Subject: Screwdriving machine for valve assembly

Hello,

We equip assembly lines for makers of brass gas and water valves, where small screws are still driven by hand. We need a benchtop automatic screwdriving gantry with two work tables, so that the operator loads one while screws are driven on the other. We would take about 200 a year.

It should feed itself from loose ISO 7045 M3 x 8 screws and drive one every 5 seconds. Final torque goes up to 1 N m and is reported for each screw. Positions must repeat within 0.1 mm. Each table carries 8 kg, and the head must reach all of a 130 x 170 mm work area on each. We expect 600 mm/s across and along, and 300 mm/s up and down.

The first valve weighs 0.6 kg and stands upright. Its flange has four lugs with 4.3 mm holes, on a 51 x 49 mm rectangle. A 24 mm foot reaches 65 mm below the flange's underside. Two screws, 20 mm apart, enter from above, 49 mm over that underside and 19 mm to the left of the valve's axis. You may press on the valve at its axis, 39 mm over the underside.

The bench offers 1,050 mm of width, 1,000 mm of depth and 1,000 mm of height. The machine may weigh 100 kg without work on it. There is 230 V single-phase, of which you may draw 1,000 W, and air at 5 bar in 8 mm tube. The room is dry, but valves bring in the odd brass chip.

When the stop button is pressed or the power fails, all motion must stop and the head must not drop.

We know you as a builder of special machines. This number won't pay for moulds or casting tools, and your fitters work at the bench with hand tools.

Regards,
Production engineering

---

## What the valve and the 5 seconds ask for

Loading must not stop the driver, so the tables move independently. A screw every 5 s includes fetching it, so the trips must be short. The worst loads are:

- a table with 8 kg on it, plus about 4 kg of its own plates, posts and clamp
- a head of about 9 kg hanging in front of its beam
- 1 N m and about 40 N of pressure at the bit, 19 mm beside the valve's axis

## Who moves: the work or the gantry

| Choice | Taken | Weighed against it | Why it loses |
|---|---|---|---|
| Fore-and-aft motion | Two tables under a fixed gantry | Gantry travels over fixed work | Beam, columns and head are about 22 kg; at 3.6 m/s² that is 79 N, and one motor gives 60 N |
| Screw supply | Presenter between the tables, on the bit's line | Presenter beside one table | The far valve's screws are then at least 82 + 152 + 76 - 19 = 291 mm away (half the presenter, one table, half the next, the screws' offset), instead of 231 mm at most |
| Holding the screw | 8 mm vacuum nozzle | Screws blown into opening jaws | The closed clamp arm is 11 mm from the screw's axis; jaws would have to open inside that |
| X and Y drive | Toothed belt, 60 mm a turn | Ball screw, 10 mm lead | 600 mm/s would need 3,600 rpm from a stepper |
| Z drive | Ball screw, 10 mm lead | The same belt | 60 N against 39 N of weight leaves 21 N for ramps and friction |

The columns stand outside an 800 mm base. Between them, a 120 mm carriage and two 30 mm buffers leave 620 mm of X stroke. The head therefore reaches 310 mm either side of the middle. A fixture plate's outer edge is at 285 mm, so a 500 mm stroke would miss it.

## Force on each axis

| Axis | Needs | Has |
|---|---|---|
| Y, each | 12 kg x 3.6 m/s² = 43 N, plus about 3 N friction | 60 N running; 1.2 N m / 9.55 mm = 126 N holding |
| X | 9 kg x 3.6 m/s² = 32 N | as Y |
| Z | 4 kg x (9.8 + 3.6) m/s² = 54 N | 230 N running |
| Spindle | 1 N m | 1.27 N m rated |
| Clamp | Keep the valve on its pins | 337 mm² x 0.5 MPa = 168 N |

The running forces of the steppers are estimates until tested at speed.

The head's moment on the X rails is at most 9 kg x 9.8 x 170 mm = 15 N m. Over rails 47 mm apart that is 320 N a rail, on size 15 guides rated at 11.4 kN. The X ramp pushes the columns sideways with 32 N. With rigid ends, F L³ / 24 E I gives 0.01 mm (L = 405 mm, I = 107,000 mm⁴).

## Keeping the tables low

Each Y module is 34 mm high, with its motor hanging into the base. Two miniature rails flank the belt, and the carriage reaches out through side slots, so the cover stays fixed. A wedge drawn into a yoke grips thirteen belt teeth; at the 120 N peak that is 9 N a tooth.

The X carriage passes the beam cover with two 10 mm ribs, one above and one below, each 2 mm clear.

## From loose screw to tight screw

In the presenter, a drum with six buckets lifts screws onto a vibrating slotted track. A brush sweeps off those that lie wrongly. A notched disc turns one screw at a time to the pick-up point.

The nozzle's mouth is 5.8 mm wide for the screw's head, with a lead-in of 0.6 mm all round. The nozzle floats 12 mm and the bit 8 mm, so Z need not follow the thread exactly. A 400 W servo turns the spindle directly, and its drive reports torque without a separate sensor. At 1 N m the 4 mm bit sees 16 T / π d³ = 80 MPa.

With Z at its top, the nozzle passes 11 mm over the open clamp, which leaves about 3 mm under a held M3 x 8 screw.

## Holding the valve

Four posts put 4 mm pins into the lugs, and an acetal nest guides the foot. The screws lie inside the rectangle of posts, so bit pressure cannot tip the valve. The swing clamp's pad lands after 16 of its 19 mm. At the arm's bolt hole, 168 N x 61 mm on a 9.4 x 7 mm section gives 133 MPa, against a yield of about 500 MPa for 7075-T6. Its life isn't shown: the hole and the groove's sharp corners raise the stress at every clamping, so the arm's section must be worked out for fatigue before release.

## Making 200 a year without moulds

Extrusion dies are the only forming tools that I accept. The base sides alone use 2 x 0.648 m x 200 = 259 m a year.

| Pieces | Material | Process and what it asks |
|---|---|---|
| Base sides, front panel, columns, beam, Y bodies, covers and carriages, driver cover | 6063-T6 | Extruded, sawn, drilled, openings milled; rail seats get 0.5 mm of stock and are milled with shoulders |
| Belt jaws, yokes | 6061-T6 | Extruded, sawn, drilled; the jaws' tooth grooves milled |
| X carriage, Z plates and slide, guide plate, nozzle arm, saddles, table and fixture plates | 6061-T6 | Milled from plate; dowel holes reamed |
| Cross members | 6061-T6 | Sawn bar, drilled |
| Decks, hatches | S235, 3 mm | Laser, tapped, powder coated |
| Floor | 5052-H32 | Laser, tapped |
| Rear panel, presenter case | DC01 | Laser, bent where needed, powder coated |
| Z cover, motor hood, hopper | Stainless 304 | Laser and bend; hopper ramp welded in |
| Spindle, nozzle, pull sleeve, spring cap, posts, disc | Stainless 303 | Turned; hexagon broached, slots and flats milled |
| Screw track | Stainless 303 | Milled, slot sawn |
| Drum | Acetal | Turned, buckets milled |
| Nests, clamp risers, pads | Acetal | Milled |
| Clamp arms | 7075-T6 | Milled |
| Springs | Spring steel | Coiled |

Bought: rails, belts, ball screw, motors, drives, supplies, safety relay, pneumatics, chains, buttons and displays. The motion board is our own.

## Leads, air and the stop circuit

The head's leads rise inside the left column, run through the beam's rear chamber and reach the head by a chain; the leads of the X motor and its brake rise in the right column. A smaller chain beside each table carries the clamp's two air tubes.

The stop button drops a safety relay. This cuts the motor supply, the servo drive and a switched 24 V line, so the brakes of X, Y and Z close and the clamps are vented whatever the controller does.

## Building it and getting back in

Electrics go onto the floor plate first, then into the base. Y modules, gantry, Z drive and screwdriver are bench units, joined with hand tools. Rear panel and hatches close the base once all leads are plugged in; tables and presenter follow.

For service, the presenter lifts off two dowels and is drawn back at least 260 mm, because the beam is above it. With the tables driven back before the power goes off and their brakes close, four screws then free both hatches. For a new bit, two screws release the nozzle arm downward.

## Check against the brief

| Target | Verdict |
|---|---|
| Load one table, work the other | Met by the axes; with shutters and curtains, to be tested |
| One screw every 5 s | To be tested. Two 231 mm trips take 1.1 s, Z strokes about 1.1 s, driving about 1 s. The presenter's rate, about one every 3 s, is an estimate. Its 3.3 mm slot takes the M3 shank; whether loose screws feed without jams is to be tested too |
| 1 N m, reported | Torque met (1.27 N m); accuracy of the report to be tested |
| Repeat 0.1 mm | To be tested. A full step of a 200-step motor is 0.3 mm, so the drives must microstep. Missed at the screw: the pins' play in the lugs adds up to 0.15 mm to its position. Two diagonal pins must be thicker, one of them flattened to allow for the lugs' spacing, to a size worked out from the lugs' tolerances; loading gets tighter |
| 8 kg a table | To be tested: the ramp asks 46 N of an estimated 60 N |
| 130 x 170 mm area | Met, 146 x 192 mm, at heights of 68 to 168 mm above the fixture plate |
| 600 and 300 mm/s | To be tested for lost steps |
| Valve's interfaces | Met as drawn: 4 mm pins on 51 x 49 mm, a 24.4 mm nest with 1 mm left under the foot, and over the flange's underside the screws at 49 mm and the pad at 39 mm |
| Bench space | Met without the guarding: 922 of 1,050 mm wide over the air gauge, about 860 of 1,000 mm deep with the pendant behind, about 860 of 1,000 mm high over the raised cable. With it, to be worked out |
| 100 kg | Budget 80 kg; the parts add up to an estimated 89 kg with pendant and valves, which leaves 11 kg for guarding and the Z brake's new mount. To be weighed |
| 230 V, 1,000 W | To be measured; supplies and servo are rated for 900 W of output, before losses. More than 100 W of these would break the limit at full output, so the cycle's highest draw must be worked out and the drives' currents limited to suit |
| Air, 5 bar, 8 mm tube | Connection met: 8 mm push-in fittings, regulator for 0.5 to 8 bar. The ejector's hold on a screw at 5 bar is to be tested |
| Brass chips | To be tested; covers and block wipers are the only seals, and the Y slots are open. Brush strips along them have to be worked out |
| Head must not drop | Holding met: 0.5 N m brake against 0.06 N m from the weight. How far the head sinks while the brake closes is to be tested. It acts through the Z belt, so a torn belt defeats it. The brake must move from the motor to the ball screw, where the same 0.5 N m is enough; room for it has to be worked out |
| All motion stops | To be tested. Without power alone, X and Y would coast to their buffers, so their motors have spring-applied brakes of 0.5 N m, rated to stop them from full speed. At the belt that is 0.5 N m / 9.55 mm = 52 N, which stops a table of 12 kg from 600 mm/s in 12 kg x (0.6 m/s)² / (2 x 52 N) = 42 mm, and the head's 9 kg in 31 mm, plus the way they go while the brakes close and the motor supply, which is cut on its mains side, runs down; until then a motor's 60 N can outpull its brake. The spindle would run down freely, so the servo drive shorts its motor's windings when its power goes. The stopping distances have to be tested |
| 200 a year, no moulds, hand tools | No moulds: met, with extrusion dies only. Hand tools: missed, as clinch nuts, dowels and bushes need a small bench press; the shops that make the parts that hold them must press them in |

Still open:

- X, Y and Z have no encoders, so a lost step shows only at the next homing. Before release, either the board must check its count at the home switches after every valve, or the motors must get encoders.
- The hopper is filled through a 125 mm gap under the beam. The buyer has yet to be asked whether that suits the operators.

One thing I do not accept: nothing keeps hands away from the moving axes. The machine needs a guard round the gantry, with an interlocked door to the hopper that also lets the presenter out, and with walls and a shutter that part each loading place from the head and the other table; room for them must still be found. In front of each place, a light curtain must stop that table and its clamp, and the head too while the shutter is open; the curtains' distance has to be worked out from the stopping times, and may cost bench depth. The model that follows still lacks the guarding, the Z brake's move to the ball screw, the thicker pins and the Y slots' brush strips, and I will not release it before all four are in.

design.py (build123d, millimetres) builds the pieces and their assembly, and ends with product, the parts list, where each made piece names the folder of its shop programs. Its other words: bodies: what moves as one, the first standing still; joins: how the copies of a body hold; joints: a tree, each at 0 in the pose drawn; stops: copies that meet at the end of a range; couples: gears, screws, belts and cables; followers: pushed along until they touch; springs: their two ends; cables: drawn only; order: each copy with the way it comes from, and how far; show: about six seconds of the product at work; beside: lies by the product; slings: cloth or cord fast to two bodies; carries: the load of its use; yearly: how many are made in a year; spec: the ratings, loads, sizes and flows of such a product; drives: what moves each axis; tools: tool points with their payload; unit: two parts of one bought reducer or screw. Part 1 of 6:

FILE: design.py
"""Benchtop screwdriving gantry: X and Z over two Y tables, servo screwdriver with vacuum nozzle, screw presenter."""
import contextlib
import functools
import math

from build123d import *


UP, DOWN, RIGHT, LEFT, REAR, FRONT = (0, 0, 1), (0, 0, -1), (1, 0, 0), (-1, 0, 0), (0, 1, 0), (0, -1, 0)
SIDES = (-1, 1)  # left, right

# Stock sheet and plate, by gauge and inch size
GA24, GA20, GA18, GA16, GA14, GA11, GA10 = 0.61, 0.91, 1.21, 1.52, 1.9, 3.04, 3.42
PLATE_5, PLATE_6, PLATE_8, PLATE_10, PLATE_13, BAR_19, BAR_25 = 4.76, 6.35, 7.94, 9.53, 12.7, 19.05, 25.4

# Metric screws
PITCH = {2: 0.4, 3: 0.5, 4: 0.7, 5: 0.8, 6: 1, 8: 1.25}
CLEARANCE = {2: 2.4, 3: 3.4, 4: 4.5, 5: 5.5, 6: 6.6, 8: 9}
COUNTERBORE = {3: (6, 3.2), 4: (8, 4.2), 5: (9.5, 5.3), 6: (11, 6.5)}  # across, deep
CAP_HEAD = {2: (3.8, 1.5), 3: (5.5, 2.5), 4: (7, 3), 5: (8.5, 4), 6: (10, 5), 8: (13, 6)}  # ISO 4762: across, key
BUTTON_HEAD = {3: (5.7, 1.65, 2), 4: (7.6, 2.2, 2.5), 5: (9.5, 2.75, 3)}  # ISO 7380: across, high, key
SUNK_HEAD = 2.24  # ISO 10642: head over thread diameter
CLINCH = {3: (4.2, 6.3, 1.5), 4: (5.4, 7.9, 2)}  # self-clinching nuts: hole, across, high
LEAD_IN, SEAT_STOCK = 0.4, 0.5  # on holes; on extruded faces that are milled for guides
PIN, PIN_OUT, PRESS, SLIP = (4, 10), 4, -0.02, 0.02  # ISO 2338 dowel, how far it stands out, and its two holes

# Base; z = 0 is its underside, y = 0 its front
FOOT_D, FOOT_H, FOOT_IN, FOOT_Y = 30, 20, 37, (110, 650)
BASE_HALF, BASE_H, BASE_REAR = 400, 116, 708
PANEL_DEPTH, PANEL_FLAT, PANEL_NOSE, PANEL_TOE = 60, 21, (37, 77), (16, 30)
PANEL_WALL, PANEL_BACK = 3.2, 5
PANEL_PORTS = [(49, 106), (50, 76), (50, 33), (7, 71), (7, 43), (23, 7)]
PANEL_SCREW_X, PANEL_WINDOW_Z, PANEL_WINDOW_DEPTH = (-300, -100, 130, 340), (33, 92), 15
BUTTON_X, BUTTON_HOLE, STOP_X, STOP_HOLE = (-161, -32, 18, 68, 198), 19.5, 299, 22.5
SIDE_W, SIDE_SLOT_Z, SLOT_MOUTH, SIDE_GROOVE = 25, (22, 102), 8.2, (11.5, 16.5)
SIDE_WALL, SLOT_LIP, SLOT_ROOM, SLOT_DEEP = 4, 2.5, 14, 9
LEDGE_T, LEDGE_IN, FLANGE_IN, SIDE_END_Z = 8, 47, 60, (33, 91)
DUCT_D, DUCT_Z, AIR_HOLE, AIR_HOLE_D, LEAD_HOLE_D = 21, (48, 76), (408, 47), 12, 6
DECK_UNDER = BASE_H - GA11
BAR_UNDER, BAR_SCREW_X = DECK_UNDER - BAR_19, BASE_HALF - 36
BAR_Y = (PANEL_DEPTH + BAR_25 / 2, 230, 470, BASE_REAR - BAR_25 / 2)
DECK_SCREW_X, DECK_SOCKET, SOCKET_HOLE, UNION_X, UNION_Y = 20, (-30, 291), 16.5, 343, (640, 662)
HATCH_X, HATCH_SCREW_Y, SEAM = 125, BAR_Y[1::2], 0.2  # the deck's middle lifts out between the tables
FRONT_SEAM = 0.8  # between deck and front panel, over the front member: it takes up the scatter of the sawn sides
FLOOR_HALF, FLOOR_TOP = 352.5, LEDGE_T + PLATE_5
FLOOR_SCREW_X, FLOOR_SCREW_Y = 346, (130, 380, 680)
INLET_X, FAN_X, PENDANT_SOCKET_X, REAR_Z, FAN_PITCH, INLET_PITCH = 300, 100, -300, 55, 50, 40
DISPLAY_Y, BEZEL, BEZEL_H, BEZEL_RIM, BEZEL_BEVEL, FASCIA_T = 156, (264, 104), 6, 8, 3, 3
SCREEN, TONGUE_X, TONGUE_W, DISPLAY_BUTTON_X, BEZEL_SCREWS = (112, 64), 67, 26, 91, (74, 29)
REGULATOR_Y, REGULATOR_OUT, REGULATOR_SCREW_Y, REGULATOR_NECK = 435, 36, 26, (30, 1.5)
PENDANT_AT, PENDANT = (-170, 790), (160, 120, 20)

# What stands on the floor: middle, and length, width and height of its case
SUPPLY_48, SUPPLY_24 = ((200, 555), (215, 115, 30)), ((270, 420), (159, 97, 30))
SUPPLY_SCREWS = (50, 25)
STEP_DRIVE, STEP_DRIVE_AT = (75, 102, 34), [(x, 425) for x in (-135, -45, 45, 135)]
SERVO_DRIVE, SERVO_DRIVE_AT = (160, 96, 45), (-190, 575)
RELAY, RELAY_AT = (45, 75, 55), (-50, 580)
TERMINALS, TERMINALS_AT = (30, 80, 22), (30, 600)
VALVES, VALVES_AT = (70, 90, 45), (125, 300)
EJECTOR, EJECTOR_AT = (24, 70, 35), (65, 300)
DUMP_VALVE, DUMP_VALVE_AT = (30, 60, 42), (-250, 400)
UNIT_EAR, UNIT_EAR_T = 10, 3
BOARD, BOARD_T, BOARD_AT, STANDOFF_H = (160, 100), 1.6, (-40, 300), 8
BOARD_HOLES = [(x, y) for x in (-75, 0, 75) for y in (-45, 45)]
EARTH_STUD, BOND_X, BOND_Z = (20, 525), -10, (REAR_Z + 12, BAR_UNDER + BAR_19 / 2)  # earth points on floor, rear panel and rear cross member
BOARD_PLUGS = {  # from the board's middle
    "pendant": (-62, 42), "z drive": (-46, 42), "left table drive": (-30, 42), "servo": (-13, 42), "right table drive": (12, 42), "x drive": (30, 42), "stop": (46, 42), "supply": (62, 40),
    "brake": (-72, 30), "z home": (-72, 17), "x home": (-72, 2), "left table home": (-72, -13), "right table home": (-72, -28), "presenter": (72, 16), "vacuum": (72, -1), "valves": (72, -20),
    "dump": (72, -34.5), "torque": (-38, -27),
    **{f"button {k + 1}": (-58 + 12 * k, -43) for k in range(5)}, "key 1": (10, -43), "key 2": (22, -43), "screen": (42, -43),
}

# Belt drive of X and both Y; z = 0 is the motor's flange, the idler lies toward -y
MOTOR_SIDE, MOTOR_L, MOTOR_PITCH, MOTOR_PILOT, MOTOR_FLANGE = 56.4, 56, 47.14, 38.1, 5  # NEMA 23
MOTOR_SHAFT, MOTOR_SHAFT_L, SHAFT_FLAT, BRAKE = 8, 21, 0.5, (46, 20)
TEETH, BELT_PITCH, BELT_W, BELT_Z = 20, 3, 9, 17  # HTD 3M
PULLEY_R, BELT_BACK, PULLEY_FACE, PULLEY_RIM, PULLEY_HUB = 9.17, 10.35, 10.3, (23, 1.2), (16, 7.5)
PULLEY_MID = PULLEY_HUB[1] + PULLEY_RIM[1] + PULLEY_FACE / 2
DRIVE_FLOOR, IDLER_SLEEVE, IDLER_RELIEF, TENSIONER_SLOTS, TENSION_PLAY = 6, 16.2, 14, (19, 33), 4
JAW_Z, JAW_BACK, JAW_HALF, JAW_TEETH, JAW_WEDGE = (13, 22), -7, 21, 13, 30
JAW_X, JAW_SCREW_Y, WEDGE_SCREW_Y, JAW_GROOVE = 2, 8, 16, (2, 1.25)
YOKE_X, YOKE_Z, YOKE_FLOOR, YOKE_HEEL, YOKE_RELIEF = (JAW_BACK, 14.5), (7, 21.5), 12.3, 19, ((9, 7), (11, 9.3))  # the teeth of the belt's free run pass its back
BUFFER_D, BUFFER_L, BUFFER_CAP = 10, 30, 10  # at full speed and force its cap yields 4.4 at most; flags, switches and rails leave 6
SENSOR_H, SENSOR_PITCH, FLAG_L, FLAG_W, FLAG_SCREWS = 22, 19, 15, 7, (10, 18)

# Profile rails: width, height, hole pitch, screw, height over the block; blocks: width, length, hole pitch across and along, screw
MINI_RAIL, MINI_BLOCK = (15, 10, 40, 3, 16), (32, 42, 25, 20, 3)
RAIL, BLOCK = (15, 15, 60, 4, 28), (34, 61.4, 26, 26, 4)
BLOCK_GAP, BLOCK_STEP = 4.2, 31.5
RAIL_SCREW = {3: (10, 4.5, 6), 4: (16, 5.3, 7.5)}  # length, depth and width of its counterbore

# Y modules; z = 0 is the deck, y = 0 their front
MODULE_X, MODULE_HALF, MODULE_L, MODULE_H, MODULE_SLOT = 202, 60, 635, 34, (14, 23)
Y_TRAVEL, Y_HOME = 400, 119
MODULE_LOW_SCREW, MODULE_TOP_SCREW = (44, 4.5), (56, 28.5)
Y_RAIL_X, Y_RAIL_Y, Y_RAIL_L, Y_BLOCK_STEP, Y_MOTOR, Y_CENTRES = 31, 320, 500, 22, 590, 555
MODULE_SCREW_X, Y_SWITCH_X, Y_SENSOR_Y, Y_LEAD_Y, Y_BUFFER_Z = 16, 25, 62, 40, 26.3
STOP_BLOCK, STOP_UPRIGHT, STOP_FOOT, STOP_BLOCK_SCREWS = (36, 25), 10, 10.5, (17, 28)
CARRIAGE_HALF, CARRIAGE_TOP, CHEEK_X, CHEEK_Z, CHEEK_SCREW_Y = 44, 30, (62, 72), (6, 37), 22
SADDLE_HALF, SADDLE_Y = 76, (-81, 71)

# Fixtures; z = 0 is the fixture plate's top, x = y = 0 the valve's middle
FIXTURE_OUT, FIXTURE_Y, FIXTURE, TABLE_HALF, TABLE_Y = 10, -4, (73, 96), 74, (-106, 99)
FIXTURE_Z = CHEEK_Z[1] + PLATE_8 + BAR_19 + 2 * PLATE_10
SPACER_SCREWS, SPACER_L, FIXTURE_SCREWS, DOWELS = (45, 40), 110, (66, 87), [(-50, -79), (50, -79)]
SPARE_HOLES = [(s * x, y) for s in SIDES for x in (40, 62) for y in (-42, 18)]
POSTS, POST_D, POST_H, POST_PIN = (25.5, 24.5), BAR_19, 80, 4
NEST, NEST_BORE, NEST_SCREW_Y, NEST_FUNNEL = (15.5, 26, 24), 24.4, 19, (2, 30)
CLAMP_Y, RISER, CLAMP_BODY, CLAMP_NOSE, CLAMP_ROD, CLAMP_SCREW = 61, (21, 44), (20, 33), (35, 31), 14, 14
CLAMP_PORT_Z, CLAMP_STROKE, CLAMP_SWING, ROD_FLATS = (52, 69), 19, 90, 10
ARM_Z, ARM_X, ARM_HALF, PAD_X, PAD_T, PAD_SCREW_X = (142, 151), (-10, 76), 8, (24, 74), 7, (34, 50)
CLAMP_DOWN, VALVE_TOP, VALVE_SCREW_Y = 16, 129, 10  # the pad meets the valve with 3 of the stroke left; the screws go into its top port
VALVE_AXIS_Z, VALVE_PORT_X, SENSOR_AT, VALVE_PLUGS = 107, -19, (0, -24, 51), {-1: (-24, -86), 1: (38, -60)}
CHAIN_WALL, CHAIN_H, CHAIN_TAB, CHAIN_SCREW = 1.5, 18, 16, 7
Y_CHAIN_X, Y_CHAIN_W, Y_CHAIN_BEND, Y_CHAIN_ENDS = 310, 22, 97, (625, 250)
BRACKET_SCREWS = [(48, 75), (48, 92)]

# Gantry; y = 0 is the columns' front, z = 0 the beam's middle
GANTRY_Y, BEAM_Z, BEAM_HALF, BEAM_FRONT, GANTRY_DEPTH, COLUMN_W = 527, 572, 45, 9, 100, 30
COLUMN_H = BEAM_Z + BEAM_HALF - FOOT_H
COLUMN_WALL, COLUMN_LIP, COLUMN_BOLT_Y, BEAM_SCREWS = 8, (6, 17), (29, 71), [(49, 36), (77, 37)]
COLUMN_LINE_Y, COVER_SCREW_Y, COVER_SCREW_Z, CAP_SCREW_Y = (14, 86), (12, 88), (35, 115, 350, 500, 588), (4, 96)
COVER_DEPTH, COVER_WALL, COVER_BEVEL, COVER_GROOVES, COVER_SCREWS = 12, 3, 8, (5, 5), (420, 20)
X_HOME, X_TRAVEL = -310, 620
BEAM_WALL, X_RAIL_Z, X_RAIL_L, X_SEAT, BEAM_CHANNEL, BEAM_WEB = 3.5, 23.5, 760, 36.5, 16, 60
X_MOTOR, X_CENTRES, BEAM_DUCTS, X_SENSOR, X_BUFFER = 366, 744, [(71, -14), (71, 14)], (7, 22), (5.5, 0)
X_SHOULDER, BELT_ARM_HALF, BELT_ARM_SCREW, COLUMN_EARTH_Z, BEAM_EARTH = 2, 6, 16, 14, (-327, 42)
X_PLATE, X_RIB_HALF, X_RIB_Z, X_RIB_SCREW = (60, 44), 43, (47, 57), (30, 52)
X_CHAIN_Y, X_CHAIN_W, X_CHAIN_BEND, X_CHAIN_ENDS = 85, 30, 42, (-262, -275)
BEAM_MOUTH, BEAM_MOUTH_R, BEAM_MOUTH_DEPTH = ((-362, -292), (64, 96)), 7, 15

# Z unit; y = 0 is its back, z = 0 its underside
Z_BACK, Z_UNDER, Z_HALF, Z_DEPTH, Z_H, Z_WINDOW, Z_BEND = 500, 498, 45.5, 87, 294, 53, 3
HOOD_DEPTH, HOOD_UNDER, VENT_Y, VENT_Z, VENT_W = 95, 184, (33, 81), (229, 244, 259, 274), 5
Z_RISE, Z_DROP, Z_COVER_SCREW_Z, HOOD_SCREW_Y, CLIP_Y = 80, 20, (54, 230), 14, 47
Z_PLATE_T, Z_FOOT_T, Z_TOP, Z_TOP_T, Z_PLATE_FRONT, Z_END_SCREW_X = 10, 8, 262, 6, -82, (-30, 0, 30)
Z_RAIL_Z, Z_RAIL_L, Z_BLOCKS, SCREW_Y, Z_CENTRES, LEAD = 126, 235, 94, -64, 105, 10
SLIDE_Y, SLIDE_HALF, SLIDE_STEP, SLIDE_TOP, Z_SWITCH_X = (-48, -38), (34, 43), 54, 152, 31
NUT_Z, NUT_HALF, NUT_D, NUT_FLANGE, NUT_BOLTS, NUT_SCREWS = (83, 111), 25, 24, (40, 30, 8), 11.3, (19.5, (88, 100))
HOUSING_HALF, HOUSING_H, HOUSING_SCREW, Z_PULLEY = 18, 18, 13, 268.5
THRUST_W, THRUST_PROUD, THREAD_UNDER = 7, 0.6, 1  # the pair of 708 stands out of its housing, and over the start of the lock nut's thread
Z_STOP, Z_STOP_L, Z_STOP_OUT, STOP_PIN = (-37, -25), 55, 18, (8, 28)
Z_FOOT_FRONT, Z_LEDGE, Z_CHEEK_X, STEADY = -34, (25, 33), 20, (6, 19, 6)  # the ledge holds a bearing 626, and leaves the guide plate 6 for the buffer's yield
SHELF_Z, SHELF_X, SHELF_SCREW_X, HOOD_MOUTH = 256, (-17, 45), (-11, 4), (-22, 215)

# Screwdriver; z = 0 is the guide plate's top, x = y = 0 the bit's axis
BIT_Y, GUIDE_Z, GUIDE_T, GUIDE_FRONT, GUIDE_REAR = 378, 437, 20, (31, -32), (41, 87)
GUIDE_SCREW_X = (-22, 0, 22)
HEAD_POST_X, HEAD_POST_HALF, HEAD_POST_H, HEAD_POST_SCREW, HEAD_POST_SLOT = (21, 31), 24, 52, 15, (36, 8)
DRIVER, DRIVER_CORNER, DRIVER_CAPS, DRIVER_H, DRIVER_WALL, DRIVER_SCREW_X = (78, 66), 7, (11, 6), 148, 2.2, 34.5
SERVO_Z = HEAD_POST_H + DRIVER_CAPS[0]
SERVO, SERVO_PCD, SERVO_PILOT, SERVO_SHAFT, SERVO_FLANGE = (60, 115), 70, 50, (14, 30), 7  # 60 mm servo flange
HEAD_POST_HOLE_Z, SERVO_SEAT, SERVO_SOCKET, CHUCK_ROOM = 26, 3.5, 17, 24
SPINDLE_D, SPINDLE_Z, SPINDLE_SCREW_Z, NOSE_D, NOSE_TOP, PLUNGER_BORE = 22, (-16, 57), 45, 12, 26, 8.5
BIT_HEX, BIT_HEX_L, BIT_GROOVE, BIT_D, BIT_L = 6.35, 25, (9.5, 4.7, 2.4), 4, 127  # ISO 1173 form E 6.3; its groove: from the end, across, radius
BIT_TOP, BIT_FLOAT, BALL_D, BALL_SLOT, PLUNGER_HEAD, PLUNGER_STEM = 3, 8, 3.5, (3.969, 4.3), 3, 4.8
SLEEVE_D, SLEEVE_FOOT, SLEEVE_PULL, SLEEVE_GRIP, SLEEVE_SEAT = (18, 20), -13, 5, 13, 8
CIRCLIP_T, CIRCLIP_LUG, CIRCLIP_B, CIRCLIP_HOLE, CIRCLIP_WIDE, CIRCLIP_GAP, CIRCLIP_GROOVE, CIRCLIP_SLOT = 1, 3.3, 1.8, 1.7, 3.4, 3.3, 11.5, 1.1  # DIN 471, 12 x 1
NOZZLE_ARM_HALF, NOZZLE_ARM_Y, NOZZLE_BLOCK_Z, NOZZLE_BLOCK_FRONT = 14, (20, 32), (-90, -70), -12
NOZZLE_FLANGE, NOZZLE_ARM_SCREW, NOZZLE_ARM_PINS = (60, 10), (8, 44), (26, 54)
NOZZLE_D, NOZZLE_TIP, NOZZLE_FLOAT, NOZZLE_PORT_Z, CAP_D, CAP_TOP, CAP_FLATS = 8, -130, 12, -79.5, 16, -47, (14, 8)
NOZZLE_NECK, NOZZLE_MOUTH, NOZZLE_FUNNEL = (6.8, (-121, -108)), (5.8, 3), (0.6, 30)  # the mouth takes the head of an ISO 7045 M3 screw
BUSH, BUSH_TOP, NOZZLE_COLLAR, CAP_THREAD, CAP_SEAT = (10, 12), -83, (10.4, 2), (14, 6), -54
Y_FITTING_AT = (12, -93, 10)

# Presenter; y = 0 is its front, z = 0 its underside
FEEDER_Z, FEEDER_HALF, FEEDER_DEPTH, FEEDER_H = 236, 80.8, 270, 166
FEEDER_STEP, FEEDER_ROUND, LID_Y, LID_T, FEEDER_NOTCH = (94, 80), 10, (112, 226), 3, (14, 47)
FEEDER_FOOT, FEEDER_FEET, FRONT_SCREW_X, FRONT_SCREW_Z = 14, [(s * 60, y) for s in SIDES for y in (25, 245)], (-27, 0, 27), 24
COUNTER_AT, COUNTER, ROCKER_AT = (39, 131), (45, 34), (55, 247)
DISC_Y, DISC_D, DISC_T, PICK_R, TRACK_TOP, DISC_NEST, DISC_NEST_Z, BARRIER_X = 23, 36, 3, 16.6, 83, (36, 44), 66, 26
FEEDER_Y = BIT_Y - DISC_Y + PICK_R
DISC_COVER_X, DISC_COVER_Z, DISC_WINDOW = 9, (53, 74), (4, (67.5, 72))
INDEX_R, INDEX_D, INDEX_GAP, NEST_ENTRY = 12.6, 4, 0.6, (15, 4.4)
TRACK_Y, TRACK_HALF, TRACK_UNDER, TRACK_SLOT, HOLD_Y, HOLD_SCREW_Y = (41.5, 203.5), 5, 63, (3.3, 9.5), (46, 90), (52, 84)
TROUGH_Y, WING_ANGLE, WING_W, WING_SCREW, HOLD_GAP = 161, 40, 28, (8, 68), 3.2
BULKHEAD_Y, BULKHEAD_SCREW, DRUM_Z, DRUM_D, DRUM_Y, DRUM_MOUTH, DRUM_SILL = (172, 221), (60, 140), 80, 136, (179, 212), 96, (5, 45)
BUCKETS, BUCKET_R, BUCKET, BUCKET_LEAN, BUCKET_START, DRUM_DEEP = 6, 57, (38, 14), 135, 40, 26
DRUM_FLATS, CAM_W, DRUM_SCREW_Y, GEARBOX_SCREW_X = 126, 9, 216, 14
BRUSH_Z, BRUSH_Y, BRUSH_SHAFT, BRUSH_BUSH, BRUSH_HUB, BRUSH_SWING = 155, 109, (5, (104, 229)), (7, 11, 5), 6.5, 22
BRUSH_ARM, BRUSH_SCREWS, BRUSH_HALF, LEVER_NOSE, LEVER_TAIL = (9.525, 44.5), (31, 39), 12, (13, -5.2, 3), (65, 6)
HOPPER_FLOOR, HOPPER_SCREWS, CHASSIS_SCREW_Y, FEEDER_LEAD = (12, 30), [(122, 135), (158, 135)], (30, 240), (-20, 100)
RAMP_Y, RAMP_Z, RAMP_SLOT, GATE = (95.5, 171), (81, 33.5), (5.7, 37), (7, 2.8)
FEEDER_CONTROL, FEEDER_CONTROL_AT, WALL_LEAD, HOPPER_LEAD = (44, 50, 22), (42, 132), (48, 22), (72, 102, 88.48)
LEAF_LEAN, LEAF_W, LEAF_BLOCK, LEAF_Y, LEAF_SCREW, LEAF_FIX = 15, 26, (26, 12), 60, 9, 6
STAND_HALF, STAND_Y, LEG_OUT, LEG_Y, STOP_SCREW_X = 84, (346, 690), 48, (408, 560), 25
LEG_SCREW_Y, STAND_SCREW = (428, 540), (25, (425, 545))
FEEDER_DOWEL, FEEDER_DOWEL_Y = (6, 30), (25, 245)
STAND_TOP = FEEDER_Z - FEEDER_FOOT

# Where the sub-assemblies stand in the product
DECK_Z = FOOT_H + BASE_H
BASE, DECK = Pos(0, 0, FOOT_H), Pos(0, 0, DECK_Z)
DISPLAY = Pos(0, DISPLAY_Y, DECK_Z)
MODULES = {s: Pos(s * MODULE_X, PANEL_DEPTH, DECK_Z) for s in SIDES}
TABLES = {s: MODULES[s] * Pos(0, Y_HOME, 0) for s in SIDES}
FIXTURES = {s: TABLES[s] * Pos(s * FIXTURE_OUT, FIXTURE_Y, FIXTURE_Z) for s in SIDES}
BEAM = Pos(0, GANTRY_Y, BEAM_Z)
X_DRIVE = BEAM * Plane((X_MOTOR, BEAM_WEB, 0), DOWN, FRONT).location
Z_UNIT = Pos(X_HOME, Z_BACK, Z_UNDER)
HEAD = Pos(X_HOME, BIT_Y, GUIDE_Z)
FEEDER = Pos(0, FEEDER_Y, FEEDER_Z)
SLOPE = Plane((0, (PANEL_DEPTH - PANEL_FLAT) / 2, (PANEL_NOSE[1] + BASE_H) / 2), RIGHT, (0, -1, 1))

# ---------------------------------------------------------------- features

FEATURES = {}  # for each piece's function: its holes and threads, and the section that it is sawn from
_open = []


def piece(make):
    """Builds a piece once, with or without its holes, and keeps the list of its features."""
    @functools.cache
    @functools.wraps(make)
    def built(drilled=True):
        FEATURES[make.__name__] = {"holes": [], "studs": [], "section": None, "drilled": drilled}
        _open.append(FEATURES[make.__name__])
        part = make()
        _open.pop()
        return part
    return built


def facing(at, way):
    return Plane(at, z_dir=way).location


def span(size):
    return (-size, size) if isinstance(size, (int, float)) else tuple(sorted(size))


def mid(pair):
    return (pair[0] + pair[1]) / 2


def corners(x, y, z, at=(0, 0)):
    return [(at[0] + a * x, at[1] + b * y, z) for a in SIDES for b in SIDES]


def mirrored(half):
    """A whole outline from its right half."""
    return half + [(-x, y) for x, y in reversed(half)]


def block(x, y, z, mode=Mode.ADD):
    """A box between two ends on each axis; one number reaches that far to both sides."""
    ends = [span(size) for size in (x, y, z)]
    with Locations(tuple(mid(e) for e in ends)):
        Box(*(b - a for a, b in ends), mode=mode)


def patch(x, y, radius=0, mode=Mode.ADD):
    """The same in a sketch."""
    (x0, x1), (y0, y1) = span(x), span(y)
    with Locations(((x0 + x1) / 2, (y0 + y1) / 2)):
        RectangleRounded(x1 - x0, y1 - y0, radius, mode=mode) if radius else Rectangle(x1 - x0, y1 - y0, mode=mode)


def rods(points, way, d, length, mode=Mode.ADD):
    with Locations(*[facing(p, way) for p in points]):
        Cylinder(d / 2, length, align=(Align.CENTER, Align.CENTER, Align.MIN), mode=mode)


def hexagon_corners(flats):
    return [(flats / math.sqrt(3) * math.sin(k * math.pi / 3), flats / math.sqrt(3) * math.cos(k * math.pi / 3)) for k in range(6)]


def hexagon(at, way, flats, length, mode=Mode.ADD):
    outline = Wire.make_polygon(hexagon_corners(flats))
    add(facing(at, way) * Solid.extrude(Face(outline), (0, 0, length)), mode=mode)


def turned(profile, at=(0, 0, 0), way=UP, mode=Mode.ADD):
    """A body of revolution from (diameter, height) points."""
    outline = Wire.make_polygon([(d / 2, 0, z) for d, z in profile])
    add(facing(at, way) * Solid.revolve(Face(outline), 360, Axis.Z), mode=mode)


def extruded(section, way, start, end):
    """A length of an extruded section or a bar."""
    face = section.sketch.face().moved(Pos(Vector(way) * start))
    _open[-1]["section"] = (face, way, start, end)
    extrude(face, end - start, dir=way)


def folded(plane, path, thickness, radii, way, start, end):
    """Sheet folded along a path, with its thickness to the left of it and the given inside radii."""
    points = [Vector(p) for p in path]
    lefts = [Vector(0, 0, 1).cross((b - a).normalized()) for a, b in zip(points, points[1:])]
    others = [p + (m + n) * (thickness / (1 + m.dot(n))) for p, m, n in zip(points, lefts[:1] + lefts, lefts + lefts[-1:])]
    face = Face(Wire.make_polygon(points + others[::-1]))
    for k, radius in enumerate(radii, 1):
        inner, outer = (others[k], points[k]) if lefts[k - 1].cross(lefts[k]).Z > 0 else (points[k], others[k])
        for corner, r in ((inner, radius), (outer, radius + thickness)):
            face = face.fillet_2d(r, [face.vertices().sort_by_distance(corner)[0]])
    extrude((plane * face).moved(Pos(Vector(way) * start)), end - start, dir=way)


def holes(points, out, profile, **sizes):
    """Holes that enter a face whose normal is out; the profile is (diameter, depth) from the mouth inward."""
    _open[-1]["holes"] += [dict(at=tuple(Vector(p)), out=tuple(Vector(out).normalized()), **sizes) for p in points]
    outline = [(0, 0, 0), *((d / 2, 0, -z) for d, z in profile), (0, 0, -profile[-1][1])]
    tool = Solid.revolve(Face(Wire.make_polygon(outline)), 360, Axis.Z)
    if _open[-1]["drilled"]:
        add([facing(p, out) * tool for p in points], mode=Mode.SUBTRACT)


def drill(points, out, d, depth, through=True):
    holes(points, out, [(d, 0), (d, depth)], kind="drill", d=d, depth=depth, through=through)


def clear(points, out, screw, depth):
    drill(points, out, CLEARANCE[screw], depth)


def ream(points, out, d, depth):
    holes(points, out, [(d + 2 * LEAD_IN, 0), (d, LEAD_IN), (d, depth)], kind="ream", d=d, depth=depth, through=True)


def pin_holes(points, out, fit, depth):
    """Blind reamed holes for dowels."""
    d = PIN[0] + fit
    holes(points, out, [(d + 2 * LEAD_IN, 0), (d, LEAD_IN), (d, depth), (d - 0.2, depth), (d - 0.2, depth + 1)], kind="ream", d=d, depth=depth, through=False)


def funnel(at, out, d, wide, angle):
    """A wide lead-in on a bore, at an angle to its axis."""
    depth = wide / math.tan(math.radians(angle))
    holes([at], out, [(d + 2 * wide, 0), (d, depth)], kind="funnel", d=d, depth=depth, through=False, wide=wide, angle=angle)


def seat(at, out, d, depth):
    """A bored seat with a lead-in."""
    holes([at], out, [(d + 2 * LEAD_IN, 0), (d, LEAD_IN), (d, depth)], kind="seat", d=d, depth=depth, through=False)


def tap(points, out, screw, depth, through=False, pitch=None):
    """Tapped holes; a blind one is drilled two pitches deeper."""
    pitch = pitch or PITCH[screw]
    pilot = [] if through else [(screw - pitch, depth), (screw - pitch, depth + 2 * pitch)]
    holes(points, out, [(screw, 0), (screw, depth), *pilot], kind="tap", d=screw, depth=depth, through=through, pitch=pitch)


def clinch_holes(points, out, screw, depth):
    drill(points, out, CLINCH[screw][0], depth)


def counterbore(points, out, screw, depth):
    (head, sink), d = COUNTERBORE[screw], CLEARANCE[screw]
    holes(points, out, [(head, 0), (head, sink), (d, sink), (d, depth)], kind="counterbore", d=d, depth=depth, through=True, head=head, sink=sink)


def countersink(points, out, screw, depth):
    head, d = SUNK_HEAD * screw, CLEARANCE[screw]
    holes(points, out, [(head, 0), (d, (head - d) / 2), (d, depth)], kind="countersink", d=d, depth=depth, through=True, head=head)


def stud(at, way, screw, length, pitch=None):
    """An outside thread."""
    _open[-1]["studs"].append(dict(at=at, way=way, d=screw, length=length, pitch=pitch or PITCH[screw]))
    rods([at], way, screw, length)


def threads(make):
    """A piece's threads, as the product lists them."""
    make(drilled=False)
    found = FEATURES[make.__name__]
    return [*({"male": False, "d": h["d"], "pitch": h["pitch"], "from": h["at"], "to": tuple(Vector(h["at"]) - Vector(h["out"]) * h["depth"])} for h in found["holes"] if h["kind"] == "tap"),
            *({"male": True, "d": s["d"], "pitch": s["pitch"], "from": s["at"], "to": tuple(Vector(s["at"]) + Vector(s["way"]) * s["length"])} for s in found["studs"])]


def rail_holes(length, rail):
    """Places of a rail's screws, from its middle."""
    count = int((length - 12) // rail[2]) + 1
    return [(k - (count - 1) / 2) * rail[2] for k in range(count)]


def unit_screws(at, size, z):
    """The screws in the two ears of a unit on the floor."""
    return [(at[0], at[1] + s * (size[1] + UNIT_EAR) / 2, z) for s in SIDES]


# ---------------------------------------------------------------- base

PANEL_OUTLINE = [(PANEL_DEPTH, 0), (PANEL_DEPTH, BASE_H), (PANEL_DEPTH - PANEL_FLAT, BASE_H), (0, PANEL_NOSE[1]), (0, PANEL_NOSE[0]), PANEL_TOE, (PANEL_TOE[0], 0)]
PANEL_HALF = BASE_HALF - GA14
FAN_SCREWS = [(x, z) for x, z, _ in corners(FAN_PITCH / 2, FAN_PITCH / 2, 0, (FAN_X, REAR_Z))]
REAR_SCREWS = [(s * (BASE_HALF - SIDE_W / 2), GA14, z) for s in SIDES for z in SIDE_END_Z]
FLOOR_UNITS = [*((at, STEP_DRIVE) for at in STEP_DRIVE_AT), (SERVO_DRIVE_AT, SERVO_DRIVE), (RELAY_AT, RELAY), (TERMINALS_AT, TERMINALS), (VALVES_AT, VALVES), (EJECTOR_AT, EJECTOR),
               (DUMP_VALVE_AT, DUMP_VALVE)]


def base_side(s):
    """Hollow section with two T-slots outside, a ledge for the cross members and a flange for floor and feet. x = 0 is its outer face."""
    inner = SIDE_W - SIDE_WALL
    across = lambda *ends: tuple(-s * u for u in ends)
    with BuildPart() as side:
        with BuildSketch(Plane.XZ, mode=Mode.PRIVATE) as section:
            patch(across(0, SIDE_W), (0, BASE_H), 1)
            patch(across(inner, LEDGE_IN), (BAR_UNDER - LEDGE_T, BAR_UNDER))
            patch(across(inner, FLANGE_IN), (0, LEDGE_T))
            patch(across(*SIDE_GROOVE), (BASE_H - 6, BASE_H), mode=Mode.SUBTRACT)
            for z in SIDE_SLOT_Z:
                patch(across(0, SLOT_LIP), (z - SLOT_MOUTH / 2, z + SLOT_MOUTH / 2), mode=Mode.SUBTRACT)
                patch(across(SLOT_LIP, SLOT_DEEP), (z - SLOT_ROOM / 2, z + SLOT_ROOM / 2), mode=Mode.SUBTRACT)
                patch(across(SLOT_DEEP + SIDE_WALL, inner), (z - SLOT_ROOM / 2, z + SIDE_WALL), 1.5, Mode.SUBTRACT)
            patch(across(SIDE_WALL, inner), (SIDE_WALL, SIDE_SLOT_Z[0] - SLOT_ROOM / 2 - SIDE_WALL), 1.5, Mode.SUBTRACT)
            patch(across(SIDE_WALL, inner), (SIDE_END_Z[0] + SIDE_WALL, SIDE_END_Z[1] - SIDE_WALL), 1.5, Mode.SUBTRACT)
        extruded(section, REAR, PANEL_DEPTH, BASE_REAR)
        tap([(s * (BAR_SCREW_X - BASE_HALF), y, BAR_UNDER) for y in BAR_Y], UP, 6, LEDGE_T, True)
        tap([(-s * FOOT_IN, y, 0) for y in FOOT_Y], DOWN, 8, LEDGE_T, True)
        clear([(s * (FLOOR_SCREW_X - BASE_HALF), y, 0) for y in FLOOR_SCREW_Y], DOWN, 4, LEDGE_T)
        tap([(-s * SIDE_W / 2, BASE_REAR, z) for z in SIDE_END_Z], REAR, 4, 10)
        drill([(0, GANTRY_Y + GANTRY_DEPTH / 2, z) for z in DUCT_Z], (s, 0, 0), DUCT_D + 0.5, LEDGE_IN)
        if s < 0:
            drill([(0, *AIR_HOLE)], LEFT, AIR_HOLE_D, SIDE_W)
    return side.part


@piece
def make_left_side():
    return base_side(-1)


@piece
def make_right_side():
    return base_side(1)


def panel_windows():
    """Openings in the panel's back for the nuts and wires of the buttons."""
    return [(BUTTON_X[0] - 20, BUTTON_X[0] + 20), (BUTTON_X[1] - 20, BUTTON_X[3] + 20), (BUTTON_X[4] - 20, BUTTON_X[4] + 20), (STOP_X - 25, STOP_X + 25)]


@piece
def make_front_panel():
    with BuildPart() as panel:
        with BuildSketch(Plane.YZ, mode=Mode.PRIVATE) as section:
            Polygon(*PANEL_OUTLINE, align=None)
            wall, back = PANEL_WALL, PANEL_DEPTH - PANEL_BACK
            Polygon((40.3, BASE_H - wall), (44, BASE_H - wall), (44, 97), (back, 97), (back, 80), (46, 80), (46, 72), (back, 72), (back, 37), (46, 37), (46, 29), (back, 29),
                    (back, wall), (27, wall), (27, 11), (PANEL_TOE[0] + wall, 11), (PANEL_TOE[0] + wall, 32), (11, 36), (11, 47), (wall, 47), (wall, 67), (11, 67), (11, 75), (6.5, 79),
                    align=None, mode=Mode.SUBTRACT)  # the chamber with its screw ribs
        extruded(section, RIGHT, -PANEL_HALF, PANEL_HALF)
        with BuildSketch(Plane.XZ.offset(-PANEL_DEPTH)):
            for window in panel_windows():
                patch(window, PANEL_WINDOW_Z, 7, Mode.ADD)
        extrude(amount=PANEL_WINDOW_DEPTH, mode=Mode.SUBTRACT)
        drill([SLOPE.origin + (x, 0, 0) for x in BUTTON_X], SLOPE.z_dir, BUTTON_HOLE, PANEL_WALL + 0.1)
        drill([SLOPE.origin + (STOP_X, 0, 0)], SLOPE.z_dir, STOP_HOLE, PANEL_WALL + 0.1)
        tap([(x, PANEL_DEPTH, BAR_UNDER + BAR_19 / 2) for x in PANEL_SCREW_X], REAR, 5, 11)
        for s in SIDES:
            tap([(s * PANEL_HALF, y, z) for y, z in PANEL_PORTS], (s, 0, 0), 3, 8)
    return panel.part


@piece
def make_panel_cap():
    with BuildPart() as cap:
        with BuildSketch(Plane.YZ):
            Polygon(*PANEL_OUTLINE, align=None)
        extrude(amount=GA14)
        clear([(GA14, y, z) for y, z in PANEL_PORTS], RIGHT, 3, GA14)
    return cap.part


def cross_member(front):
    """A bar between the sides, under the deck"""
    with BuildPart() as bar:
        with BuildSketch(Plane.YZ, mode=Mode.PRIVATE) as section:
            patch(BAR_25 / 2, (0, BAR_19))
        extruded(section, RIGHT, SIDE_W + 0.5 - BASE_HALF, BASE_HALF - SIDE_W - 0.5)
        counterbore([(s * BAR_SCREW_X, 0, BAR_19) for s in SIDES], UP, 6, BAR_19)
        tap([(s * MODULE_X + k * MODULE_SCREW_X, 0, BAR_19) for s in SIDES for k in SIDES], UP, 5, 11)
        if front:
            clear([(x, BAR_25 / 2, BAR_19 / 2) for x in PANEL_SCREW_X], REAR, 5, BAR_25)
        else:
            tap([(s * DECK_SCREW_X, 0, BAR_19) for s in SIDES], UP, 3, 9)
            tap([(BOND_X, -BAR_25 / 2, BAR_19 / 2)], FRONT, 4, 9)
    return bar.part


@piece
def make_cross_member():
    return cross_member(False)


@piece
def make_front_member():
    return cross_member(True)


def deck_screws(s):
    return [(s * MODULE_X + k * MODULE_SCREW_X, y, 0) for k in SIDES for y in BAR_Y[:3]]


def deck_half(s):
    """The deck under one Y module; z = 0 is its top."""
    x, motor_y = s * MODULE_X, PANEL_DEPTH + Y_MOTOR
    with BuildPart() as deck:
        with BuildSketch():
            patch((s * (HATCH_X + SEAM), s * (BASE_HALF - SIDE_W - SEAM)), (PANEL_DEPTH + FRONT_SEAM, BASE_REAR))
            patch((x - 31, x + 31), (motor_y - 31, motor_y + 31), 3, Mode.SUBTRACT)
        extrude(amount=-GA11)
        clear(deck_screws(s), UP, 5, GA11)
        drill([(x - Y_RAIL_X, PANEL_DEPTH + Y_LEAD_Y, 0)], UP, 11, GA11)
        tap([(s * Y_CHAIN_X + k * CHAIN_SCREW, Y_CHAIN_ENDS[0] + CHAIN_TAB / 2, 0) for k in SIDES], UP, 3, GA11, True)
        tap([(s * UNION_X, y, 0) for y in UNION_Y], UP, 10, GA11, True, 1)
    return deck.part


@piece
def make_left_deck():
    return deck_half(-1)


@piece
def make_right_deck():
    return deck_half(1)


def hatch_screws(s):
    return [(s * DECK_SCREW_X, y, 0) for y in HATCH_SCREW_Y]


def hatch_half(s):
    """With four screws out, both halves lift off with display and stand, and lay open board, drivers, valves and ejector."""
    with BuildPart() as hatch:
        with BuildSketch():
            patch((s * SEAM, s * (HATCH_X - SEAM)), (PANEL_DEPTH + FRONT_SEAM, BASE_REAR))
            patch(SCREEN[0] / 2 + 3, (DISPLAY_Y - SCREEN[1] / 2 - 3, DISPLAY_Y + SCREEN[1] / 2 + 3), 3, Mode.SUBTRACT)
        extrude(amount=-GA11)
        countersink(hatch_screws(s), UP, 3, GA11)
        drill([(s * DISPLAY_BUTTON_X, DISPLAY_Y, 0)], UP, 26, GA11)
        tap([(s * BEZEL_SCREWS[0], DISPLAY_Y + k * BEZEL_SCREWS[1], 0) for k in SIDES], UP, 3, GA11, True)
        clinch_holes([(s * STAND_SCREW[0], y, 0) for y in STAND_SCREW[1]], UP, 4, GA11)
        if s < 0:
            drill([(*DECK_SOCKET, 0)], UP, SOCKET_HOLE, GA11)
    return hatch.part


@piece
def make_left_hatch():
    return hatch_half(-1)


@piece
def make_right_hatch():
    return hatch_half(1)


def board_holes(z):
    return [(BOARD_AT[0] + x, BOARD_AT[1] + y, z) for x, y in BOARD_HOLES]


@piece
def make_floor():
    """Carries the electrics, with what is plugged and set under the hatch"""
    with BuildPart() as floor:
        with BuildSketch(Plane.XY.offset(LEDGE_T)):
            patch(FLOOR_HALF, (PANEL_DEPTH + 0.5, BASE_REAR - 1), 3)
        extrude(amount=PLATE_5)
        clear([p for at, _ in (SUPPLY_48, SUPPLY_24) for p in corners(*SUPPLY_SCREWS, FLOOR_TOP, at)], UP, 4, PLATE_5)
        tap([(s * FLOOR_SCREW_X, y, FLOOR_TOP) for s in SIDES for y in FLOOR_SCREW_Y], UP, 4, PLATE_5, True)
        tap([(*EARTH_STUD, FLOOR_TOP), *(p for at, size in FLOOR_UNITS for p in unit_screws(at, size, FLOOR_TOP))], UP, 4, PLATE_5, True)
        tap(board_holes(FLOOR_TOP), UP, 3, PLATE_5, True)
    return floor.part


@piece
def make_rear_panel():
    with BuildPart() as panel:
        with BuildSketch(Plane.XZ):
            patch(BASE_HALF, (0, BASE_H), 2)
            with Locations((INLET_X, REAR_Z)):
                RectangleRounded(28, 48, 1.5, mode=Mode.SUBTRACT)  # cut-out of the IEC C14 inlet
            with Locations((FAN_X, REAR_Z), (-FAN_X, REAR_Z)):
                with GridLocations(7, 1, 6, 1):
                    SlotOverall(50, 4, rotation=90, mode=Mode.SUBTRACT)
        extrude(amount=-GA14)
        clear(REAR_SCREWS, REAR, 4, GA14)
        clear([(x, GA14, z) for x, z in FAN_SCREWS], REAR, 4, GA14)
        clinch_holes([(INLET_X + s * INLET_PITCH / 2, GA14, REAR_Z) for s in SIDES], REAR, 3, GA14)
        clear([(BOND_X, GA14, BOND_Z[0])], REAR, 4, GA14)
        drill([(PENDANT_SOCKET_X, GA14, REAR_Z)], REAR, SOCKET_HOLE, GA14)
    return panel.part


def fascia_outline(play, corner):
    """The dark field inside the bezel's rim, round its two tongues."""
    with BuildSketch() as field:
        SlotOverall(BEZEL[0] - 2 * (BEZEL_RIM + play), BEZEL[1] - 2 * (BEZEL_RIM + play))
        with Locations(*[(s * (TONGUE_X + 40), 0) for s in SIDES]):
            SlotOverall(80 + 2 * play, TONGUE_W + 2 * play, mode=Mode.SUBTRACT)
        fillet([v for v in field.vertices() if abs(v.X) > DISPLAY_BUTTON_X + 20], corner)
    return field.sketch


@piece
def make_bezel():
    floor = BEZEL_H - FASCIA_T
    with BuildPart() as bezel:
        with BuildSketch():
            SlotOverall(*BEZEL)
        extrude(amount=BEZEL_H)
        chamfer(bezel.edges().group_by(Axis.Z)[-1], BEZEL_BEVEL)
        extrude(Pos(0, 0, floor) * fascia_outline(0, 3.5), FASCIA_T, mode=Mode.SUBTRACT)
        with BuildSketch(Plane.XY.offset(floor)):
            RectangleRounded(SCREEN[0] + 9, SCREEN[1] + 9, 3.5)  # rebate for the screen's glass
        extrude(amount=-1.5, mode=Mode.SUBTRACT)
        with BuildSketch():
            RectangleRounded(SCREEN[0] + 1, SCREEN[1] + 1, 3.5)
        extrude(amount=floor, mode=Mode.SUBTRACT)
        countersink(corners(*BEZEL_SCREWS, floor), UP, 3, floor)
        drill([(s * DISPLAY_BUTTON_X, 0, BEZEL_H) for s in SIDES], UP, SOCKET_HOLE, BEZEL_H)
    return bezel.part


@piece
def make_fascia():
    with BuildPart() as fascia:
        extrude(fascia_outline(0.3, 3.5), FASCIA_T)
        with BuildSketch():
            RectangleRounded(*SCREEN, 1.5)
        extrude(amount=FASCIA_T, mode=Mode.SUBTRACT)
    return fascia.part


@piece
def make_motion_board():
    with BuildPart() as board:
        with BuildSketch():
            Rectangle(*BOARD)
        extrude(amount=BOARD_T)
        drill([(x, y, BOARD_T) for x, y in BOARD_HOLES], UP, 3.2, BOARD_T)
    return board.part


# ---------------------------------------------------------------- belt drives and Y modules

def drive_holes(place, centres):
    """Holes of a belt drive in the floor of its section: the motor's pilot and screws, the tensioner's screws, and room for the idler's nut."""
    spot = lambda x, y: (place * Pos(x, y, 0)).position
    out = -Plane(place).z_dir
    drill([spot(0, 0)], out, MOTOR_PILOT + 0.1, DRIVE_FLOOR + 0.5, False)
    tap([spot(x, y) for x, y, _ in corners(MOTOR_PITCH / 2, MOTOR_PITCH / 2, 0)], out, 5, DRIVE_FLOOR, True)
    tap([spot(0, y - centres) - out * DRIVE_FLOOR for y in TENSIONER_SLOTS], -out, 4, DRIVE_FLOOR, True)
    drill([spot(0, -centres) - out * DRIVE_FLOOR], -out, IDLER_RELIEF, DRIVE_FLOOR)


@piece
def make_tensioner():
    with BuildPart() as plate:
        with BuildSketch():
            patch(10, (-9, TENSIONER_SLOTS[1] + 9), 3)
            with Locations(*[(0, y) for y in TENSIONER_SLOTS]):
                SlotCenterToCenter(TENSION_PLAY, CLEARANCE[4], rotation=90, mode=Mode.SUBTRACT)
        extrude(amount=GA10)
        drill([(0, 0, GA10)], UP, 5.2, GA10)
    return plate.part


JAW_SCREWS, WEDGE_SCREWS = ([(JAW_X, s * y, JAW_Z[1]) for s in SIDES] for y in (JAW_SCREW_Y, WEDGE_SCREW_Y))


def on_wedge(z):
    return (JAW_BACK + (JAW_Z[1] - z) * math.tan(math.radians(JAW_WEDGE)), z)


@piece
def make_belt_jaw():
    """A wedge: drawn into the yoke, it presses its grooves over thirteen teeth of the HTD 3M belt"""
    high = JAW_Z[1] - JAW_Z[0]
    with BuildPart() as jaw:
        with BuildSketch(Plane.XZ, mode=Mode.PRIVATE) as section:
            Polygon(on_wedge(JAW_Z[0]), (PULLEY_R, JAW_Z[0]), (PULLEY_R, JAW_Z[1]), on_wedge(JAW_Z[1]), align=None)
        extruded(section, REAR, -JAW_HALF, JAW_HALF)
        with Locations((PULLEY_R, 0, mid(JAW_Z))):
            with GridLocations(1, BELT_PITCH, 1, JAW_TEETH):
                Box(2 * JAW_GROOVE[1], JAW_GROOVE[0], high, mode=Mode.SUBTRACT)
        tap(JAW_SCREWS, UP, 3, high, True)
        counterbore(WEDGE_SCREWS, UP, 3, high)
        ream([(JAW_X, 0, JAW_Z[1])], UP, PIN[0] + PRESS, high)
    return jaw.part


@piece
def make_belt_yoke():
    """Lies under the belt, with one wall behind its back and the other on the jaw's slope"""
    (left, right), (low, high) = YOKE_X, YOKE_Z
    with BuildPart() as yoke:
        with BuildSketch(Plane.XZ, mode=Mode.PRIVATE) as section:
            Polygon((left, low), *YOKE_RELIEF, (right, YOKE_RELIEF[1][1]), (right, high), (BELT_BACK, high), (BELT_BACK, YOKE_FLOOR), on_wedge(YOKE_FLOOR), on_wedge(YOKE_HEEL), (left, YOKE_HEEL), align=None)
        extruded(section, REAR, -JAW_HALF, JAW_HALF)
        tap([(x, y, YOKE_FLOOR) for x, y, _ in WEDGE_SCREWS], UP, 3, YOKE_FLOOR - low, True)
    return yoke.part


@piece
def make_stop_block():
    """Holds a Y buffer end-on to the carriage; y = 0 is its face"""
    with BuildPart() as stop:
        with BuildSketch(Plane.YZ):
            patch((0, STOP_BLOCK[0]), (0, STOP_FOOT))
            patch((0, STOP_UPRIGHT), (0, STOP_BLOCK[1]))
        extrude(amount=PLATE_13 / 2, both=True)
        clear([(0, y, STOP_FOOT) for y in STOP_BLOCK_SCREWS], UP, 5, STOP_FOOT)
        tap([(0, 0, Y_BUFFER_Z - DRIVE_FLOOR)], FRONT, 4, STOP_UPRIGHT, True)
    return stop.part


@piece
def make_home_flag():
    with BuildPart() as flag:
        folded(Plane.XZ, [(-GA20 / 2, FLAG_L), (-GA20 / 2, 0), (FLAG_SCREWS[1] + 5, 0)], GA20, [GA20], REAR, -FLAG_W / 2, FLAG_W / 2)
        clear([(x, 0, GA20) for x in FLAG_SCREWS], UP, 3, GA20)
    return flag.part

Y_STOPS = [Pos(Y_RAIL_X, Y_HOME + Y_TRAVEL / 2 + s * (Y_TRAVEL / 2 + CARRIAGE_HALF + BUFFER_L), DRIVE_FLOOR) * Rot(0, 0, 90 - 90 * s) for s in SIDES]
Y_SEAT = (Y_RAIL_X - MINI_RAIL[0] / 2 - 1, Y_RAIL_X + MINI_RAIL[0] / 2)
Y_BLOCK_SEAT = (Y_RAIL_X - MINI_BLOCK[0] / 2 - 1, Y_RAIL_X + MINI_BLOCK[0] / 2 + 0.5)
Y_RAIL_SCREWS = [(s * Y_RAIL_X, Y_RAIL_Y + y) for s in SIDES for y in rail_holes(Y_RAIL_L, MINI_RAIL)]
Y_BLOCK_SCREWS = [p for x, y, _ in corners(Y_RAIL_X, Y_BLOCK_STEP, 0) for p in corners(MINI_BLOCK[2] / 2, MINI_BLOCK[3] / 2, CARRIAGE_TOP, (x, y))]
MODULE_SCREWS = [(s * MODULE_SCREW_X, y - PANEL_DEPTH, DRIVE_FLOOR) for s in SIDES for y in BAR_Y[:3]]
MODULE_ENDS = ((GA11, FRONT), (MODULE_L - GA11, REAR))
CARRIAGE_UNDER = DRIVE_FLOOR + MINI_RAIL[4]


@piece
def make_y_body():
    """Both rail seats and their shoulders are milled in one set-up."""
    shoulder, wall, rough = Y_SEAT[1] - SEAT_STOCK, MODULE_HALF - 4, DRIVE_FLOOR + SEAT_STOCK
    with BuildPart() as body:
        with BuildSketch(Plane.XZ, mode=Mode.PRIVATE) as section:
            Polygon(*mirrored([(MODULE_HALF, 0), (MODULE_HALF, MODULE_SLOT[0]), (wall, MODULE_SLOT[0]), (wall, DRIVE_FLOOR + 3), (shoulder, DRIVE_FLOOR + 3),
                               (shoulder, rough), (Y_SEAT[0] + 1, rough), (Y_SEAT[0] + 1, DRIVE_FLOOR)]), align=None)
        extruded(section, REAR, GA11, MODULE_L - GA11)
        block(Y_SEAT[1], (0, MODULE_L), (DRIVE_FLOOR, MODULE_H), Mode.SUBTRACT)
        drive_holes(Pos(0, Y_MOTOR, 0), Y_CENTRES)
        tap([(x, y, DRIVE_FLOOR) for x, y in Y_RAIL_SCREWS], UP, 3, DRIVE_FLOOR, True)
        tap([(stop * Pos(0, y, 0)).position for stop in Y_STOPS for y in STOP_BLOCK_SCREWS], UP, 5, DRIVE_FLOOR, True)
        tap([(-Y_SWITCH_X + s * SENSOR_PITCH / 2, Y_SENSOR_Y, DRIVE_FLOOR) for s in SIDES], UP, 3, DRIVE_FLOOR, True)
        drill([(-Y_RAIL_X, Y_LEAD_Y, DRIVE_FLOOR)], UP, 10, DRIVE_FLOOR)
        clear(MODULE_SCREWS, UP, 5, DRIVE_FLOOR)
        for y, out in MODULE_ENDS:
            tap([(s * MODULE_LOW_SCREW[0], y, MODULE_LOW_SCREW[1]) for s in SIDES], out, 4, 9)
    return body.part


@piece
def make_y_cover():
    with BuildPart() as cover:
        with BuildSketch(Plane.XZ, mode=Mode.PRIVATE) as section:
            patch(MODULE_HALF, (MODULE_SLOT[1], MODULE_H), 1)
            patch(MODULE_TOP_SCREW[0] - 3.5, (MODULE_SLOT[1] - 5, MODULE_H - 2.5), 1, Mode.SUBTRACT)
        extruded(section, REAR, GA11, MODULE_L - GA11)
        for y, out in MODULE_ENDS:
            tap([(s * MODULE_TOP_SCREW[0], y, MODULE_TOP_SCREW[1]) for s in SIDES], out, 3, 8)
    return cover.part


@piece
def make_y_end_plate():
    with BuildPart() as plate:
        with BuildSketch(Plane.XZ):
            patch(MODULE_HALF + 1, (0, MODULE_H), 1.5)
        extrude(amount=-GA11)
        clear([(s * MODULE_LOW_SCREW[0], 0, MODULE_LOW_SCREW[1]) for s in SIDES], FRONT, 4, GA11)
        clear([(s * MODULE_TOP_SCREW[0], 0, MODULE_TOP_SCREW[1]) for s in SIDES], FRONT, 3, GA11)
    return plate.part


@piece
def make_y_carriage():
    """Lies on the four blocks with two milled seats, reaches out through both slots and rises beside the cover."""
    (inner, step), wing, rough = Y_BLOCK_SEAT, (MODULE_SLOT[0] + 1, MODULE_SLOT[1] - 1), CARRIAGE_UNDER - SEAT_STOCK
    with BuildPart() as carriage:
        with BuildSketch(Plane.XZ, mode=Mode.PRIVATE) as section:
            Polygon(*mirrored([(inner + 1, CARRIAGE_UNDER), (inner + 1, rough), (step, rough), (step, wing[0]), (CHEEK_X[0], wing[0]), (CHEEK_X[0], CHEEK_Z[0]), (CHEEK_X[1], CHEEK_Z[0]),
                               (CHEEK_X[1], CHEEK_Z[1]), (CHEEK_X[0], CHEEK_Z[1]), (CHEEK_X[0], wing[1]), (step + 4.2, wing[1]), (step + 4.2, CARRIAGE_TOP)]), align=None)
        extruded(section, REAR, -CARRIAGE_HALF, CARRIAGE_HALF)
        block(step, CARRIAGE_HALF, (0, CARRIAGE_UNDER), Mode.SUBTRACT)
        counterbore(Y_BLOCK_SCREWS + [(x, y, CARRIAGE_TOP) for x, y, _ in JAW_SCREWS], UP, 3, CARRIAGE_TOP - CARRIAGE_UNDER)
        ream([(JAW_X, 0, CARRIAGE_UNDER)], DOWN, PIN[0] + SLIP, CARRIAGE_TOP - CARRIAGE_UNDER)
        tap(corners(mid(CHEEK_X), CHEEK_SCREW_Y, CHEEK_Z[1]), UP, 4, 10)
        tap([(x - Y_SWITCH_X, -CARRIAGE_HALF, mid((CARRIAGE_UNDER, CARRIAGE_TOP))) for x in FLAG_SCREWS], FRONT, 3, 6)
    return carriage.part


@piece
def make_saddle():
    """Bridges the cover; the table sits to either side of its middle."""
    with BuildPart() as saddle:
        with BuildSketch():
            patch(SADDLE_HALF, SADDLE_Y, 3)
        extrude(amount=PLATE_8)
        counterbore(corners(mid(CHEEK_X), CHEEK_SCREW_Y, PLATE_8), UP, 4, PLATE_8)
        tap([p for s in SIDES for p in corners(*SPACER_SCREWS, PLATE_8, (s * FIXTURE_OUT, FIXTURE_Y))], UP, 5, PLATE_8, True)
    return saddle.part


@piece
def make_table_spacer():
    with BuildPart() as spacer:
        with BuildSketch(Plane.XZ, mode=Mode.PRIVATE) as section:
            patch(BAR_19 / 2, (0, BAR_19))
        extruded(section, REAR, -SPACER_L / 2, SPACER_L / 2)
        clear([(0, s * SPACER_SCREWS[1], BAR_19) for s in SIDES], UP, 5, BAR_19)
    return spacer.part


@piece
def make_table_plate():
    with BuildPart() as plate:
        with BuildSketch():
            patch(TABLE_HALF, TABLE_Y, 2)
        extrude(amount=-PLATE_10)
        counterbore(corners(*SPACER_SCREWS, 0), UP, 5, PLATE_10)
        tap(corners(*FIXTURE_SCREWS, 0), UP, 5, PLATE_10, True)
        tap([(s * x, y, 0) for s in SIDES for x, y in BRACKET_SCREWS], UP, 4, PLATE_10, True)
        ream([(x, y, 0) for x, y in DOWELS], UP, 5.98, PLATE_10)
    return plate.part


@piece
def make_fixture_plate():
    with BuildPart() as plate:
        with BuildSketch():
            patch(*FIXTURE, 2)
        extrude(amount=-PLATE_10)
        counterbore(corners(*FIXTURE_SCREWS, 0), UP, 5, PLATE_10)
        tap([(x, y, 0) for x, y in SPARE_HOLES], UP, 5, PLATE_10, True)
        ream([(x, y, 0) for x, y in DOWELS], UP, 10, PLATE_10)
        countersink(corners(*POSTS, -PLATE_10) + corners(CLAMP_SCREW, CLAMP_SCREW, -PLATE_10, (0, CLAMP_Y)), DOWN, 5, PLATE_10)
        countersink([(0, s * NEST_SCREW_Y, -PLATE_10) for s in SIDES], DOWN, 4, PLATE_10)
    return plate.part


POST_OUTSIDE = [(POST_D - 1, 0), (POST_D, 0.5), (POST_D, POST_H - 1), (POST_D - 2, POST_H), (POST_PIN, POST_H), (POST_PIN, POST_H + 3), (POST_PIN - 2, POST_H + 4)]


@piece
def make_locating_post():
    with BuildPart() as post:
        turned([(0, 0), *POST_OUTSIDE, (0, POST_OUTSIDE[-1][1])])
        tap([(0, 0, 0)], DOWN, 5, 13)
    return post.part
